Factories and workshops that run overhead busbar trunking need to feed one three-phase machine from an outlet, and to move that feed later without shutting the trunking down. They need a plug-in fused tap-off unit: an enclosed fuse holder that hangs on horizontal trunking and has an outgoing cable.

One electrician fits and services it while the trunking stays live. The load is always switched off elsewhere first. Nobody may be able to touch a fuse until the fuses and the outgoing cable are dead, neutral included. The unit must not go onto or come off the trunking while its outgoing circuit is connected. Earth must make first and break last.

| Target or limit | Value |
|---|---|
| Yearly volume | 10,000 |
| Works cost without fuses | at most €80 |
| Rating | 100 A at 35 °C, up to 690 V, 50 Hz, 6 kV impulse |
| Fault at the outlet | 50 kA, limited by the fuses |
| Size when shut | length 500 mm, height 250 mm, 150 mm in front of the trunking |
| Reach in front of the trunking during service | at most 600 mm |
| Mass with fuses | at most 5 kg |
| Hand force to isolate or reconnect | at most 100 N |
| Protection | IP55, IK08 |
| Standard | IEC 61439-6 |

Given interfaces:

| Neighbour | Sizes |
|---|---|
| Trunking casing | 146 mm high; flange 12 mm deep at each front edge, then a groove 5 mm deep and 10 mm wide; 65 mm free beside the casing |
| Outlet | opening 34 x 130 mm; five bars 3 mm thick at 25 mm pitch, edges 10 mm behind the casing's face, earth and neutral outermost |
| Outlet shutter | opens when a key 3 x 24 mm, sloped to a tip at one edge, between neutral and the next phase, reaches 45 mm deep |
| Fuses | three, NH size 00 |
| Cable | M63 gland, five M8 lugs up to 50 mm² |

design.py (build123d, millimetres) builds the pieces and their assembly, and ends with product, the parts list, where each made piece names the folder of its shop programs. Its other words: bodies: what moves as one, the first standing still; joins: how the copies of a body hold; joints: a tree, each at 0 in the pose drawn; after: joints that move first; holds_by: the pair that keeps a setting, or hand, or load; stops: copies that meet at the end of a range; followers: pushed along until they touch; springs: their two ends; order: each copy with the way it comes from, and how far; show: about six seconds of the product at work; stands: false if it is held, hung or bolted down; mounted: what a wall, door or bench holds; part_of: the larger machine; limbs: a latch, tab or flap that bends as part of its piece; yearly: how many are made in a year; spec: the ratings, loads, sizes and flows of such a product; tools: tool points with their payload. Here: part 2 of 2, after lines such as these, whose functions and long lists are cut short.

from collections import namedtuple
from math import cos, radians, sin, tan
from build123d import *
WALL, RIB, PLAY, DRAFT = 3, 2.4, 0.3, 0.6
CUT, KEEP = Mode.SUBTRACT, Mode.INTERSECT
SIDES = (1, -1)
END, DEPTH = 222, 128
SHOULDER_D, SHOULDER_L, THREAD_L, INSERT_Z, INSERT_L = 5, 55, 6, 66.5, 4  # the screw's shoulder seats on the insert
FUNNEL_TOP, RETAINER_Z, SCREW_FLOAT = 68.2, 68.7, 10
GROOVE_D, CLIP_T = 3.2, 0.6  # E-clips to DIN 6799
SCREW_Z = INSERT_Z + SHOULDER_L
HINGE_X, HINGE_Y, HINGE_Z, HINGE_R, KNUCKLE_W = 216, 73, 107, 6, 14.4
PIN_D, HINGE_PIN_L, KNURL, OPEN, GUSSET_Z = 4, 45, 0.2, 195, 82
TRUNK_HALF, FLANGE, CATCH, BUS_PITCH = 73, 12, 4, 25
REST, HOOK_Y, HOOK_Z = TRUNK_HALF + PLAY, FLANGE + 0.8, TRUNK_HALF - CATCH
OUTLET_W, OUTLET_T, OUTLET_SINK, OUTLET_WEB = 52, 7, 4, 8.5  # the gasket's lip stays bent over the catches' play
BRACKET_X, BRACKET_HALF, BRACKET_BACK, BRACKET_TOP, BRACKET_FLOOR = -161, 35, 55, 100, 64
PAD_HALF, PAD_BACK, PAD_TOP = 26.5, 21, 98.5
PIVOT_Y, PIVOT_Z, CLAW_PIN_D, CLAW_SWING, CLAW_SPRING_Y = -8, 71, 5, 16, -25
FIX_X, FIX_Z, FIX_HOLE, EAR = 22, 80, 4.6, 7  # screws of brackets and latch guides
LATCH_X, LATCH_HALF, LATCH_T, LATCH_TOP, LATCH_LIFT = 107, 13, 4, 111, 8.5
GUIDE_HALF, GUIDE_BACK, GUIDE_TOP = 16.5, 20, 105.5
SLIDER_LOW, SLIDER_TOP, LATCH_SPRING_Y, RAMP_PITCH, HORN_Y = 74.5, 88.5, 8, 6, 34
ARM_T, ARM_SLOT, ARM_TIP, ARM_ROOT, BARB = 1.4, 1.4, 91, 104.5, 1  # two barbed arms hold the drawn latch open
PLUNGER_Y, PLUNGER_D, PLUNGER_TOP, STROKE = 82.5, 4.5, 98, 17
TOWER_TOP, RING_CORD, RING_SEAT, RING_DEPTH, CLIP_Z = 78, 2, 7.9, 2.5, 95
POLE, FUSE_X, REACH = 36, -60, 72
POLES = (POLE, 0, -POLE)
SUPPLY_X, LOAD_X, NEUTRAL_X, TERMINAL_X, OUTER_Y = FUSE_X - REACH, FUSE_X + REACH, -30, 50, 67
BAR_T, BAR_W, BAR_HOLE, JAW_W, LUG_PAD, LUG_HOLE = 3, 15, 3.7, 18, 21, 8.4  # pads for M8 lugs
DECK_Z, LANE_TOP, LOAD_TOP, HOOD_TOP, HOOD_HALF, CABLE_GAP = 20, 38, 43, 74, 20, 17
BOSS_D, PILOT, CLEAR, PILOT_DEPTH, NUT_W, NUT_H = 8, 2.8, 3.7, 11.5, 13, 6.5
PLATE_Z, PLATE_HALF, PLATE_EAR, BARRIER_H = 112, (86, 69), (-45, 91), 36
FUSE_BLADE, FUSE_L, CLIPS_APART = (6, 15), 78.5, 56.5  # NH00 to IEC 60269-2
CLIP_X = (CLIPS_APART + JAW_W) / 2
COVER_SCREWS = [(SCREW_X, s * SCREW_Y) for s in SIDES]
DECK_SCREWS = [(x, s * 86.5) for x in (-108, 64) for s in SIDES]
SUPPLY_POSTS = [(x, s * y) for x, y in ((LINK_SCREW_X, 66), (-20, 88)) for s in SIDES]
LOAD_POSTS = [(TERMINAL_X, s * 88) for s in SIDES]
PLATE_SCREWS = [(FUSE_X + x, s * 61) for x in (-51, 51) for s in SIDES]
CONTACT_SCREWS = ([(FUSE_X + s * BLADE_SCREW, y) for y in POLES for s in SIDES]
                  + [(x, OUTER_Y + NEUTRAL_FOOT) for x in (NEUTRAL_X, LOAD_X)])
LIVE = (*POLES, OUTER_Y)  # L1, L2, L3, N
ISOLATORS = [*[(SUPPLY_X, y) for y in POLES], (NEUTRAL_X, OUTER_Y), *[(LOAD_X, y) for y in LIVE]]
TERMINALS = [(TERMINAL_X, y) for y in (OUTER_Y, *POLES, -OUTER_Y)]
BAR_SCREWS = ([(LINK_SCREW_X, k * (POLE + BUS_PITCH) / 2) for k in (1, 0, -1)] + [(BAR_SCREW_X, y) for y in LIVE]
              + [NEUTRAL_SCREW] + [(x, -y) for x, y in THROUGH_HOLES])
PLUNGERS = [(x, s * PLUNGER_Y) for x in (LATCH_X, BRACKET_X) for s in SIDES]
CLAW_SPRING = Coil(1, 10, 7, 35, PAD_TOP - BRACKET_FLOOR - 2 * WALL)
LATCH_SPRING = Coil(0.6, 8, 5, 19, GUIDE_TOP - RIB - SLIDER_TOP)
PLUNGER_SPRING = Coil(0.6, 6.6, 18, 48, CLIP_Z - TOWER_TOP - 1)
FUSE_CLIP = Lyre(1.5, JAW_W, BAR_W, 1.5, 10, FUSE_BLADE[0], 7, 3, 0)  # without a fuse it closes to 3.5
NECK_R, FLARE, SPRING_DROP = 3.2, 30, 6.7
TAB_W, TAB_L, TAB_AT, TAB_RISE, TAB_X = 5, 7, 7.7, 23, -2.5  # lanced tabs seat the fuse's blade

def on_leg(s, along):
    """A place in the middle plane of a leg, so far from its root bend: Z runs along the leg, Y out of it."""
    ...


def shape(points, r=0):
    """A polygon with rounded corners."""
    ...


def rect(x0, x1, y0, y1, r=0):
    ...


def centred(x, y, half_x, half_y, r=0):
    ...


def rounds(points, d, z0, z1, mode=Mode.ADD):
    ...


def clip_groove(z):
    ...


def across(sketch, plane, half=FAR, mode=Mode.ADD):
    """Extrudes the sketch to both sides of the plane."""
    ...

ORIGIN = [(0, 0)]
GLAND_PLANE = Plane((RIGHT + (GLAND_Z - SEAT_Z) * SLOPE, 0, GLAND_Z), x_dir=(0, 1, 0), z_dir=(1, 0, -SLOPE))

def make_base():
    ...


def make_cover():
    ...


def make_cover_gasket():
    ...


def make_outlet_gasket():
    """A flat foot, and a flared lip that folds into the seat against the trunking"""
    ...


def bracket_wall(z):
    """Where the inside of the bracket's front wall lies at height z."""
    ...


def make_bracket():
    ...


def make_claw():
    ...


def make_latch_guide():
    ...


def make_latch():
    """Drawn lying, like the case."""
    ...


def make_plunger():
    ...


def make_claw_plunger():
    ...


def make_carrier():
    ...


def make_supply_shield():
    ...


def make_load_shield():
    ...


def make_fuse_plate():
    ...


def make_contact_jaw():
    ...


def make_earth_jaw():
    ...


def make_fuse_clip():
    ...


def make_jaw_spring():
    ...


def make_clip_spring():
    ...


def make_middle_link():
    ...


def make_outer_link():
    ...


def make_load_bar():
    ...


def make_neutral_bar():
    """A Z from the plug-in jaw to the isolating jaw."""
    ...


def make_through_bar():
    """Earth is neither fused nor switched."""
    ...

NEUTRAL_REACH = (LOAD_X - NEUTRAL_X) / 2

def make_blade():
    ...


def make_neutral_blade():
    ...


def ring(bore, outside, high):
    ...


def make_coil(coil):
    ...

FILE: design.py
def make_pin(d, length, knurl_at, knurl_l):
    """The straight knurl bites into a seat of the pin's own size."""
    with BuildPart() as pin:
        rounds(ORIGIN, d, 0, length)
        chamfer(pin.edges().filter_by(GeomType.CIRCLE), 0.4)
        with Locations((0, 0, knurl_at)), PolarLocations(d / 2, 8, 22.5):
            Box(KNURL, 0.3, knurl_l)
    return pin.part


def make_pan_screw(d, length, head_d, head_h):
    with BuildPart() as screw:
        rounds(ORIGIN, head_d, 0, head_h)
        fillet(screw.edges().sort_by(Axis.Z)[-1], head_h / 2)
        rounds(ORIGIN, d, -length, 0)
        with Locations(Pos(Z=head_h), Pos(Z=head_h) * Rot(Z=90)):
            Box(d, 0.9, 3, mode=CUT)
    return screw.part


def make_shoulder_screw():
    with BuildPart() as screw:
        add(make_pan_screw(SHOULDER_D, SHOULDER_L, 8, 4))
        rounds(ORIGIN, 4, -SHOULDER_L - THREAD_L, -SHOULDER_L)
        chamfer(screw.edges().sort_by(Axis.Z)[0], 0.5)
        clip_groove(RETAINER_Z - SCREW_Z)
    return screw.part


def make_hexagon(flats, high, bore=0, shank=0):
    with BuildPart() as part:
        with BuildSketch():
            RegularPolygon(flats / 2, 6, major_radius=False)
        extrude(amount=high)
        if bore:
            rounds(ORIGIN, bore, 0, high, CUT)
        if shank:
            rounds(ORIGIN, 8, -shank, 0)
    return part.part


def make_square_nut():
    with BuildPart() as nut:
        extrude(centred(0, 0, NUT_W / 2, NUT_W / 2), NUT_H)
        rounds(ORIGIN, 8, 0, NUT_H, CUT)
    return nut.part


def make_o_ring(bore, cord):
    with BuildPart() as part:
        Torus((bore + cord) / 2, cord / 2)
    return part.part


def make_e_clip():
    with BuildPart() as clip:
        add(ring(GROOVE_D, 7, CLIP_T))
        across(rect(0, 5, -1.35, 1.35), Plane.XY, mode=CUT)
    return clip.part


def make_blanking_plug():
    with BuildPart() as plug:
        rounds(ORIGIN, 70, 0, 4)
        chamfer(plug.edges().sort_by(Axis.Z)[-1], 1)
        rounds(ORIGIN, 63, -13, 0)
        rounds(ORIGIN, 56, -13, 0, CUT)
        with Locations((0, 0, 4)):
            Box(30, 3, 4, mode=CUT)
    return plug.part


def make_fuse():
    """NH00 fuse link; Z = 0 is the blades' lower edge."""
    with BuildPart() as fuse:
        across(rect(-14.5, 14.5, -12, 33, 3), Plane.YZ, 22.5)
        across(rect(-FUSE_L / 2, FUSE_L / 2, 0, FUSE_BLADE[1], 1), Plane.XZ, FUSE_BLADE[0] / 2)
        half = [(12, -10), (12, 31), (3, 31), (3, 35), (5, 35), (5, 45)]
        for s in SIDES:  # end plates with grip lugs
            across(shape([*half, *[(-y, z) for y, z in reversed(half)]]), Plane.YZ.offset(s * 23.5), 1)
    return fuse.part


# ---- Places

MID = LATCH_TOP
CASE = Pos(Z=MID) * Rot(X=90)
OVER = Rot(X=180)
FRONT, BACK, UP, DOWN, TO_LEFT, TO_RIGHT = [0, -1, 0], [0, 1, 0], [0, 0, 1], [0, 0, -1], [-1, 0, 0], [1, 0, 0]


def at(x, y, z):
    return CASE * Pos(x, y, z)


def point(place, x=0, y=0, z=0):
    return list((place * Pos(x, y, z)).position)


BRACKETS = [Pos(BRACKET_X, 0, MID) * Rot(Y=a) for a in (0, 180)]
GUIDES = [Pos(LATCH_X, 0, MID) * Rot(Y=a) for a in (0, 180)]
LATCHES = [place * Rot(X=90) for place in GUIDES]
BLADES = [at(FUSE_X, y, PLATE_Z) * OVER * Rot(Z=a) for a in (180, 0) for y in POLES]
CLIPS = [place * Pos(CLIP_X, 0, BAR_T) for place in BLADES]
JAWS = ([at(FUSE_X, k * BUS_PITCH, DECK_Z) * OVER for k in (1, 0, -1, 2)]  # plug-in: L1, L2, L3, N
        + [at(x, y, DECK_Z + BAR_T) for x, y in ISOLATORS])  # isolating: supply, load
EARTH = at(FUSE_X, -2 * BUS_PITCH, DECK_Z) * OVER
BAR_TOP_Z = DECK_Z + BAR_T
FUSE_Z = PLATE_Z - BAR_T - point(on_leg(FUSE_CLIP, TAB_AT) * Rot(X=TAB_RISE), 0, FUSE_CLIP.t / 2, TAB_L)[2]  # on the clips' tabs

if __name__ == "__main__":
    def copies(piece, places):
        return [place * piece for place in places]

    def on(points, z):
        return [at(x, y, z) for x, y in points]

    small_screw, large_screw = make_pan_screw(3.5, 13, 6.6, 2.9), make_pan_screw(4.2, 16, 8, 3.5)
    hinge_pin, claw_pin = make_pin(PIN_D, HINGE_PIN_L, HINGE_PIN_L / 2, 14), make_pin(CLAW_PIN_D, 2 * BRACKET_HALF, 4, 7)
    assembly = Compound(children=[
        CASE * make_base(),  # Base-1
        CASE * make_cover(),  # Cover-1
        CASE * make_cover_gasket(),  # Cover gasket-1
        at(FUSE_X, 0, OUTLET_SINK) * OVER * make_outlet_gasket(),  # Outlet gasket-1
        *copies(hinge_pin, [Pos(HINGE_X, -HINGE_Z, MID + s * HINGE_Y - HINGE_PIN_L / 2) for s in SIDES]),  # Hinge pin
        *copies(make_shoulder_screw(), on(COVER_SCREWS, SCREW_Z)),  # Cover screw
        *copies(make_e_clip(), on(COVER_SCREWS, RETAINER_Z)),  # Retaining ring
        *copies(ring(4, 5, -INSERT_L), on(COVER_SCREWS, INSERT_Z)),  # Insert
        CASE * GLAND_PLANE.location * ring(63, 70, 2),  # Plug seal-1
        CASE * GLAND_PLANE.location * Pos(Z=1.7) * make_blanking_plug(),  # Blanking plug-1
        CASE * GLAND_PLANE.location * Pos(Z=-WALL - 8) * make_hexagon(75, 8, bore=63),  # Gland locknut-1
        *copies(make_bracket(), BRACKETS),  # Bracket
        *copies(make_claw(), BRACKETS),  # Claw
        *copies(claw_pin, [p * Pos(-BRACKET_HALF, PIVOT_Y, PIVOT_Z) * Rot(Y=90) for p in BRACKETS]),  # Claw pin
        *copies(make_coil(CLAW_SPRING), [p * Pos(0, CLAW_SPRING_Y, BRACKET_FLOOR + WALL) for p in BRACKETS]),  # Claw spring
        *copies(large_screw, [p * Pos(s * FIX_X, bracket_wall(FIX_Z + 4), FIX_Z) * Rot(X=-90) for p in BRACKETS for s in SIDES]),  # Bracket screw
        *copies(make_latch_guide(), GUIDES),  # Latch guide
        *copies(make_latch(), LATCHES),  # Latch
        *copies(make_coil(LATCH_SPRING), [p * Pos(0, LATCH_SPRING_Y, SLIDER_TOP) for p in GUIDES]),  # Latch spring
        *copies(large_screw, [p * Pos(s * FIX_X, WALL, FIX_Z) * Rot(X=-90) for p in GUIDES for s in SIDES]),  # Guide screw
        *copies(make_plunger(), on(PLUNGERS[:2], 0)),  # Interlock plunger
        *copies(make_claw_plunger(), on(PLUNGERS[2:], 0)),  # Claw plunger
        *copies(make_coil(PLUNGER_SPRING), on(PLUNGERS, TOWER_TOP + 1)),  # Plunger spring
        *copies(ring(5.3, 10, 1), on(PLUNGERS, TOWER_TOP)),  # Plunger washer
        *copies(make_o_ring(PLUNGER_D, RING_CORD), on(PLUNGERS, TOWER_TOP - RING_DEPTH + RING_CORD / 2)),  # O-ring
        *copies(make_e_clip(), on(PLUNGERS, CLIP_Z)),  # E-clip
        CASE * make_carrier(),  # Carrier-1
        *copies(small_screw, on(DECK_SCREWS, DECK_Z)),  # Carrier screw
        at(0, 0, DECK_Z) * make_middle_link(),  # Middle link-1
        *copies(make_outer_link(), [at(0, 0, DECK_Z), at(0, 0, BAR_TOP_Z) * OVER]),  # Outer link
        *copies(make_load_bar(), [at(0, y, DECK_Z) for y in LIVE]),  # Load bar
        at(0, 0, DECK_Z) * make_neutral_bar(),  # Neutral bar-1
        at(0, 0, BAR_TOP_Z) * OVER * make_through_bar(),  # Earth bar-1
        *copies(small_screw, on(BAR_SCREWS, BAR_TOP_Z)),  # Bar screw
        *copies(make_contact_jaw(), JAWS),  # Contact jaw
        EARTH * make_earth_jaw(),  # Earth jaw-1
        *copies(make_jaw_spring(), [p * Pos(Z=-SPRING_DROP) for p in (*JAWS, EARTH)]),  # Jaw spring
        *copies(make_square_nut(), on(TERMINALS, DECK_Z - NUT_H)),  # Terminal nut
        *copies(ring(8.4, 16, 1.6), on(TERMINALS, BAR_TOP_Z)),  # Terminal washer
        *copies(ring(8.4, 18, 2), on(TERMINALS, BAR_TOP_Z + 1.6)),  # Spring washer
        *copies(make_hexagon(13, 5.3, shank=20), on(TERMINALS, BAR_TOP_Z + 3.6)),  # Terminal bolt
        CASE * make_supply_shield(),  # Supply shield-1
        CASE * make_load_shield(),  # Load shield-1
        *copies(small_screw, on(SUPPLY_POSTS, LANE_TOP + RIB) + on(LOAD_POSTS, LOAD_TOP + RIB)),  # Shield screw
        CASE * make_fuse_plate(),  # Fuse plate-1
        *copies(small_screw, [p * OVER for p in on(PLATE_SCREWS, PLATE_Z)]),  # Plate screw
        *copies(make_blade(), BLADES),  # Moving contact
        at(NEUTRAL_X + NEUTRAL_REACH, OUTER_Y, PLATE_Z) * Rot(Y=180) * make_neutral_blade(),  # Neutral blade-1
        *copies(small_screw, [p * OVER for p in on(CONTACT_SCREWS, PLATE_Z - BAR_T)]),  # Contact screw
        *copies(make_fuse_clip(), CLIPS),  # Fuse clip
        *copies(make_clip_spring(), [p * Pos(Z=-SPRING_DROP) for p in CLIPS]),  # Clip spring
        *copies(make_fuse(), [at(FUSE_X, y, FUSE_Z) * OVER for y in POLES]),  # Fuse
    ])


def names(piece, count):
    return [f"{piece}-{n + 1}" for n in range(count)]


def put(what, way, travel):
    return {"put": [what] if isinstance(what, str) else what, "from": way, "travel": travel}


def made(folder, material, finish, **more):
    return {"folder": folder, "material": material, "finish": finish, **more}


# Each bar with its contacts, laser-welded round their feet before plating: contact, backing spring, the side that this slides on from
CONDUCTORS = {
    **{bar: [(f"Contact jaw-{k}", f"Jaw spring-{k}", way) for k, way in ((n, TO_RIGHT), (n + 4, TO_LEFT))]
       for n, bar in enumerate(("Outer link-1", "Middle link-1", "Outer link-2"), 1)},
    **{f"Load bar-{n}": [(f"Contact jaw-{n + 8}", f"Jaw spring-{n + 8}", TO_LEFT)] for n in (1, 2, 3, 4)},
    "Neutral bar-1": [("Contact jaw-4", "Jaw spring-4", TO_LEFT), ("Contact jaw-8", "Jaw spring-8", TO_RIGHT)],
    "Earth bar-1": [("Earth jaw-1", "Jaw spring-13", TO_LEFT)],
    **{f"Moving contact-{n}": [(f"Fuse clip-{n}", f"Clip spring-{n}", TO_RIGHT if n < 4 else TO_LEFT)] for n in range(1, 7)}}
FIXED_BARS, MOVING = list(CONDUCTORS)[:9], list(CONDUCTORS)[9:]
ISOLATING = names("Contact jaw", 12)[4:]
LOCKS = list(enumerate(names("Interlock plunger", 2) + names("Claw plunger", 2), 1))
ARMS = [(f"latch {n} {hand} arm", n, s) for n in (1, 2) for hand, s in (("right", 1), ("left", -1))]
ENDS = [(1, UP, DOWN), (2, DOWN, UP)]  # number, outward, inward
WHITE, DARK, GREY = "#eef0ee plastic", "#2e3234 plastic", "#6d7174 plastic"
STAINLESS = {"material": "stainless steel 304", "finish": "stainless steel"}
UNDONE = {f"screw {n}.{way}": value for n in (1, 2) for way, value in (("slide", SCREW_FLOAT), ("turn", 9 * 360))}
UNLOCKED = {**UNDONE, "cover": 90}


def conductor_group(bar):
    steps = [put(jaw, FRONT if jaw in ISOLATING else BACK, 70) for jaw, _, _ in CONDUCTORS[bar]]
    steps += [put(spring, way, 25) for _, spring, way in CONDUCTORS[bar]]
    return {"group": f"{bar} set", "steps": [{"put": [bar]}, *steps]}


product = {
    "name": "Fused busway tap-off unit, 100 A",
    "yearly": 10000,
    "pieces": {
        "Base": made("base", "PC-ABS V0", WHITE),
        "Cover": made("cover", "PC-ABS V0", WHITE),
        "Cover gasket": made("cover_gasket", "foam", "grey foam"),  # soft skinned polyurethane foam
        "Outlet gasket": made("outlet_gasket", "rubber EPDM", "black rubber"),
        "Bracket": made("bracket", "PC-ABS V0", WHITE),
        "Claw": made("claw", "PA6-GF30 V0", DARK),
        "Latch guide": made("latch_guide", "PC-ABS V0", WHITE),
        "Latch": made("latch", "PA6-GF30 V0", DARK),
        "Interlock plunger": made("plunger", "PA6-GF30 V0", DARK),
        "Claw plunger": made("claw_plunger", "PA6-GF30 V0", DARK),
        "Claw spring": made("claw_spring", "stainless steel 304", "stainless steel"),
        "Latch spring": made("latch_spring", "stainless steel 304", "stainless steel"),
        "Plunger spring": made("plunger_spring", "stainless steel 304", "stainless steel"),
        "Carrier": made("carrier", "PA6-GF30 V0", GREY),
        "Fuse plate": made("fuse_plate", "PA6-GF30 V0", GREY),
        "Supply shield": made("supply_shield", "PA6-GF30 V0", GREY),
        "Load shield": made("load_shield", "PA6-GF30 V0", GREY),
        "Middle link": made("middle_link", "copper ETP", "silver"),
        "Outer link": made("outer_link", "copper ETP", "silver"),
        "Load bar": made("load_bar", "copper ETP", "silver"),
        "Neutral bar": made("neutral_bar", "copper ETP", "silver"),
        "Earth bar": made("through_bar", "copper ETP", "silver"),
        "Moving contact": made("blade", "copper ETP", "silver"),
        "Neutral blade": made("neutral_blade", "copper ETP", "silver"),
        # Jaws and clips are of age-hardened strip and are greased; they are drawn as they sit on their blades
        "Contact jaw": made("contact_jaw", "copper CuCr1Zr", "silver"),
        "Fuse clip": made("fuse_clip", "copper CuCr1Zr", "silver"),
        "Earth jaw": made("earth_jaw", "copper CuCr1Zr", "silver"),
        "Jaw spring": made("jaw_spring", "stainless spring steel 301", "stainless steel", flexible=True),
        "Clip spring": made("clip_spring", "stainless spring steel 301", "stainless steel", flexible=True),
        "Hinge pin": {"bought": f"knurled pin {PIN_D} x {HINGE_PIN_L}", **STAINLESS, "grams": 4.4},
        "Claw pin": {"bought": f"knurled pin {CLAW_PIN_D} x {2 * BRACKET_HALF}", **STAINLESS, "grams": 10.9},
        "Cover screw": {"bought": f"captive shoulder screw {SHOULDER_D} x {SHOULDER_L}, M4, grooved", **STAINLESS, "grams": 10.3,
                        "threads": [{"male": True, "d": 4, "pitch": 0.7, "from": [0, 0, -SHOULDER_L], "to": [0, 0, -SHOULDER_L - THREAD_L]}]},
        "Retaining ring": {"bought": f"DIN6799 {GROOVE_D}"},
        "Insert": {"bought": f"INSERT M4x{INSERT_L}"},
        "Plunger washer": {"bought": "ISO7089 M5"},
        "O-ring": {"bought": f"ORING {PLUNGER_D}x{RING_CORD}"},  # 50 Shore A, greased
        "E-clip": {"bought": f"DIN6799 {GROOVE_D}"},
        "Terminal bolt": {"bought": "ISO4017 M8x20"},
        "Terminal nut": {"bought": "square nut DIN 557 M8", "material": "mild steel S235", "finish": "zinc steel", "grams": 6.5,
                         "threads": [{"male": False, "d": 8, "pitch": 1.25, "from": [0, 0, 0], "to": [0, 0, NUT_H]}]},
        "Terminal washer": {"bought": "ISO7089 M8"},
        "Spring washer": {"bought": "conical spring washer DIN 6796 M8", "material": "spring steel", "finish": "zinc steel", "grams": 3.1},  # pressed flat
        **{f"{kind} screw": {"bought": "TAPPING 4.2x16"} for kind in ("Bracket", "Guide")},
        **{f"{kind} screw": {"bought": "TAPPING 3.5x13"} for kind in ("Carrier", "Bar", "Shield", "Plate", "Contact")},
        "Plug seal": {"bought": "gland sealing washer M63", "material": "rubber EPDM", "finish": "black rubber", "grams": 2},
        "Blanking plug": {"bought": "blanking plug M63x1.5", "material": "PA6", "finish": "light grey plastic", "grams": 27,
                          "threads": [{"male": True, "d": 63, "pitch": 1.5, "from": [0, 0, 0], "to": [0, 0, -13]}]},
        "Gland locknut": {"bought": "gland locknut M63x1.5", "material": "PA6", "finish": "light grey plastic", "grams": 16,
                          "threads": [{"male": False, "d": 63, "pitch": 1.5, "from": [0, 0, 0], "to": [0, 0, 8]}]},
        "Fuse": {"bought": "NH00 fuse link gG 100 A 690 V 9 W", "material": "steatite", "finish": "white ceramic", "grams": 170}},
    "bodies": {
        "base": ["Base-1"],
        "cover": ["Cover-1", "Fuse plate-1", *names("Plate screw", 4), *MOVING, "Neutral blade-1", *names("Contact screw", 8),
                  *names("Fuse clip", 6), *names("Clip spring", 6), *names("Fuse", 3)],
        **{f"screw {n}": [f"Cover screw-{n}", f"Retaining ring-{n}"] for n in (1, 2)},
        **{f"claw {n}": [f"Claw-{n}"] for n in (1, 2)},
        **{f"latch {n}": [f"Latch-{n}"] for n in (1, 2)},
        **{f"plunger {n}": [pin, f"E-clip-{n}"] for n, pin in LOCKS}},
    "joins": [
        ["Cover gasket-1", "Base-1", "glue"], ["Outlet gasket-1", "Base-1", "glue"],
        *[[f"{piece}-{n}", "Base-1", "press"] for piece in ("Insert", "Hinge pin") for n in (1, 2)],  # the inserts are heat-set
        *[[f"Claw pin-{n}", f"Bracket-{n}", "press"] for n in (1, 2)],
        *[[jaw, bar, "weld"] for bar, jaws in CONDUCTORS.items() for jaw, _, _ in jaws],
        *[[spring, jaw, "clamp"] for jaws in CONDUCTORS.values() for jaw, spring, _ in jaws],
        *[[f"Fuse clip-{n + 1}", f"Fuse-{n % 3 + 1}", "clamp"] for n in range(6)]],
    "joints": [
        {"name": "cover", "type": "hinge", "on": "base", "moves": "cover", "at": point(CASE, HINGE_X, 0, HINGE_Z), "axis": UP,
         "range": [0, OPEN], "after": UNDONE, "holds_by": "hand"},
        *[{"name": f"screw {n}", "type": "turn-slide", "on": "cover", "moves": f"screw {n}", "at": point(CASE, *COVER_SCREWS[n - 1], SCREW_Z),
           "axis": FRONT, "range": [0, SCREW_FLOAT]} for n in (1, 2)],  # they screw out of the inserts, then ride with the cover
        *[{"name": f"claw {n}", "type": "hinge", "on": "base", "moves": f"claw {n}", "at": point(BRACKETS[n - 1], 0, PIVOT_Y, PIVOT_Z),
           "axis": axis, "range": [0, CLAW_SWING], "after": UNLOCKED} for n, axis in ((1, TO_RIGHT), (2, TO_LEFT))],
        *[{"name": f"latch {n}", "type": "slide", "on": "base", "moves": f"latch {n}", "at": point(GUIDES[n - 1], 0, HOOK_Y, SLIDER_TOP),
           "axis": out, "range": [0, LATCH_LIFT], "after": UNLOCKED, "holds_by": [f"Latch-{n}", f"Latch guide-{n}"]} for n, out, _ in ENDS],
        *[{"name": f"plunger {n}", "type": "slide", "on": "base", "moves": f"plunger {n}", "at": point(CASE, *PLUNGERS[n - 1], TOWER_TOP),
           "axis": FRONT, "range": [0, STROKE]} for n, _ in LOCKS]],
    "limbs": [{"name": name, "of": f"Latch-{n}", "at": point(LATCHES[n - 1], s * (LATCH_HALF - ARM_T / 2), ARM_ROOT, -HOOK_Y - LATCH_T / 2),
               "box": [[s * LATCH_HALF - ARM_T - PLAY, ARM_TIP - PLAY, -GUIDE_BACK], [s * LATCH_HALF + ARM_T + PLAY, ARM_ROOT - 0.5, -FLANGE]],
               "axis": [0, s, 0], "range": [0, 4]} for name, n, s in ARMS],
    "stops": [
        # Once fitted, the cover lies back on the trunking or the cable near 190 degrees, which bears the push on a fuse
        *[{"joint": "cover", "at": angle, "between": ["Cover-1", "Base-1"]} for angle in (0, OPEN)],
        *[{"joint": f"screw {n}.slide", "at": SCREW_FLOAT, "between": [f"Retaining ring-{n}", "Cover-1"]} for n in (1, 2)],
        *[{"joint": f"claw {n}", "at": angle, "between": [f"Claw-{n}", f"Bracket-{n}"]} for n in (1, 2) for angle in (0, CLAW_SWING)],
        *[{"joint": f"latch {n}", "at": 0, "between": [f"Latch-{n}", "Base-1"]} for n in (1, 2)],
        *[{"joint": f"latch {n}", "at": LATCH_LIFT, "between": [f"Latch-{n}", f"Latch guide-{n}"]} for n in (1, 2)],
        *[{"joint": f"plunger {n}", "at": STROKE, "between": [pin, "Base-1"]} for n, pin in LOCKS]],
    "followers": [*[{"joint": f"plunger {n}", "between": [pin, "Cover-1"], "toward": 1} for n, pin in LOCKS],
                  *[{"joint": name, "between": [name, f"Latch guide-{n}"], "toward": -1} for name, n, _ in ARMS]],
    "springs": [
        *[{"copy": f"Claw spring-{n}", "from": ["base", point(p, 0, CLAW_SPRING_Y, BRACKET_FLOOR + WALL)],
           "to": [f"claw {n}", point(p, 0, CLAW_SPRING_Y, PAD_TOP - WALL)]} for n, p in enumerate(BRACKETS, 1)],
        *[{"copy": f"Latch spring-{n}", "from": [f"latch {n}", point(p, 0, LATCH_SPRING_Y, SLIDER_TOP)],
           "to": ["base", point(p, 0, LATCH_SPRING_Y, GUIDE_TOP - RIB)]} for n, p in enumerate(GUIDES, 1)],
        *[{"copy": f"Plunger spring-{n}", "from": ["base", point(CASE, *p, TOWER_TOP + 1)],
           "to": [f"plunger {n}", point(CASE, *p, CLIP_Z)]} for n, p in enumerate(PLUNGERS, 1)]],
    "order": [
        *[conductor_group(bar) for bar in CONDUCTORS],
        {"put": ["Base-1"]}, put(names("Insert", 2), FRONT, 70), put("Cover gasket-1", FRONT, 70), put("Outlet gasket-1", BACK, 20),
        put([pin for _, pin in LOCKS], BACK, 110),
        *[put(names(piece, 4), FRONT, 60) for piece in ("O-ring", "Plunger washer", "Plunger spring")],
        {"put": names("E-clip", 4), "path": [[-10, 0, 0], [0, -40, 0]]},
        *[step for n, out, inward in ENDS for step in (
            {"group": f"latch set {n}", "steps": [{"put": [f"Latch guide-{n}"]}, put(f"Latch spring-{n}", inward, 40), put(f"Latch-{n}", inward, 50)]},
            put(f"@latch set {n}", BACK, 30),
            {"group": f"claw set {n}", "steps": [{"put": [f"Bracket-{n}"]}, put(f"Claw spring-{n}", out, 40), put(f"Claw-{n}", out, 40),
                                                 put(f"Claw pin-{n}", TO_LEFT, 75)]},
            put(f"@claw set {n}", BACK, 60))],
        put(names("Guide screw", 4), BACK, 40), put(names("Bracket screw", 4), BACK, 125),
        {"put": ["Gland locknut-1"], "path": [[-20, 0, 0], [0, -130, 0]]}, put("Plug seal-1", TO_RIGHT, 40), put("Blanking plug-1", TO_RIGHT, 40),
        put("Carrier-1", FRONT, 160), put(names("Carrier screw", 4), FRONT, 120), put(names("Terminal nut", 5), FRONT, 120),
        *[put(f"@{bar} set", FRONT, 160) for bar in FIXED_BARS], put(names("Bar screw", 10), FRONT, 120),
        *[put(names(piece, 5), FRONT, 120) for piece in ("Terminal washer", "Spring washer", "Terminal bolt")],
        put("Supply shield-1", FRONT, 100), put("Load shield-1", FRONT, 100), put(names("Shield screw", 6), FRONT, 100),
        {"group": "door", "steps": [
            {"put": ["Fuse plate-1"]}, *[put(f"@{bar} set", BACK, 70) for bar in MOVING],
            put("Neutral blade-1", BACK, 70), put(names("Contact screw", 8), BACK, 80),
            put("Cover-1", FRONT, 80), put(names("Plate screw", 4), BACK, 80), put(names("Fuse", 3), BACK, 70),
            put(names("Cover screw", 2), FRONT, 70), put(names("Retaining ring", 2), TO_LEFT, 25)]},
        put("@door", FRONT, 90), *[put(f"Hinge pin-{n}", out, 55) for n, out, _ in ENDS]],  # the cover screws are driven last
    "show": [
        {"move": UNDONE, "seconds": 0.7}, {"move": {"cover": 130}, "seconds": 1.6},
        {"move": {"latch 1": LATCH_LIFT}, "seconds": 0.4}, {"move": {"latch 2": LATCH_LIFT}, "seconds": 0.4},
        {"move": {"claw 1": CLAW_SWING, "claw 2": CLAW_SWING}, "seconds": 0.4}, {"move": {"claw 1": 0, "claw 2": 0}, "seconds": 0.3},
        {"move": {"latch 1": 0, "latch 2": 0}, "seconds": 0.3},
        {"move": {"cover": 0}, "seconds": 1.5}, {"move": dict.fromkeys(UNDONE, 0), "seconds": 0.7}],
    "stands": False, "mounted": ["Base-1"], "part_of": "busbar trunking",  # it hangs by brackets, guides, claws and latches
    "spec": {
        # The fault current is conditional on the fuses; the seal needs the outlet behind it and the plug or a gland
        "volts": 690, "amps": 100, "hz": 50, "ka": 50, "bil_kv": 6, "watts_lost": 38, "cooling": "AN", "ip": "IP55",
        "size": [2 * END, DEPTH + BRACKET_BACK, 2 * LATCH_TOP], "grams": 4400,
        "mates": [["Base-1", "gland hole M63", point(CASE * GLAND_PLANE.location), TO_RIGHT],
                  ["Fuse clip-2", "NH00 base"], ["Fuse-2", "NH00 fuse"], ["Load bar-2", "lug M8"]],
        # With the load off and the cover open, each latch is drawn until it clicks and stays; the two hands that take the unit press the claws
        "swap": {"pull": FRONT, "grip": "Base-1", "release": ["latch 1", "latch 2", "claw 1", "claw 2"], "live": True, "tools": True}}}
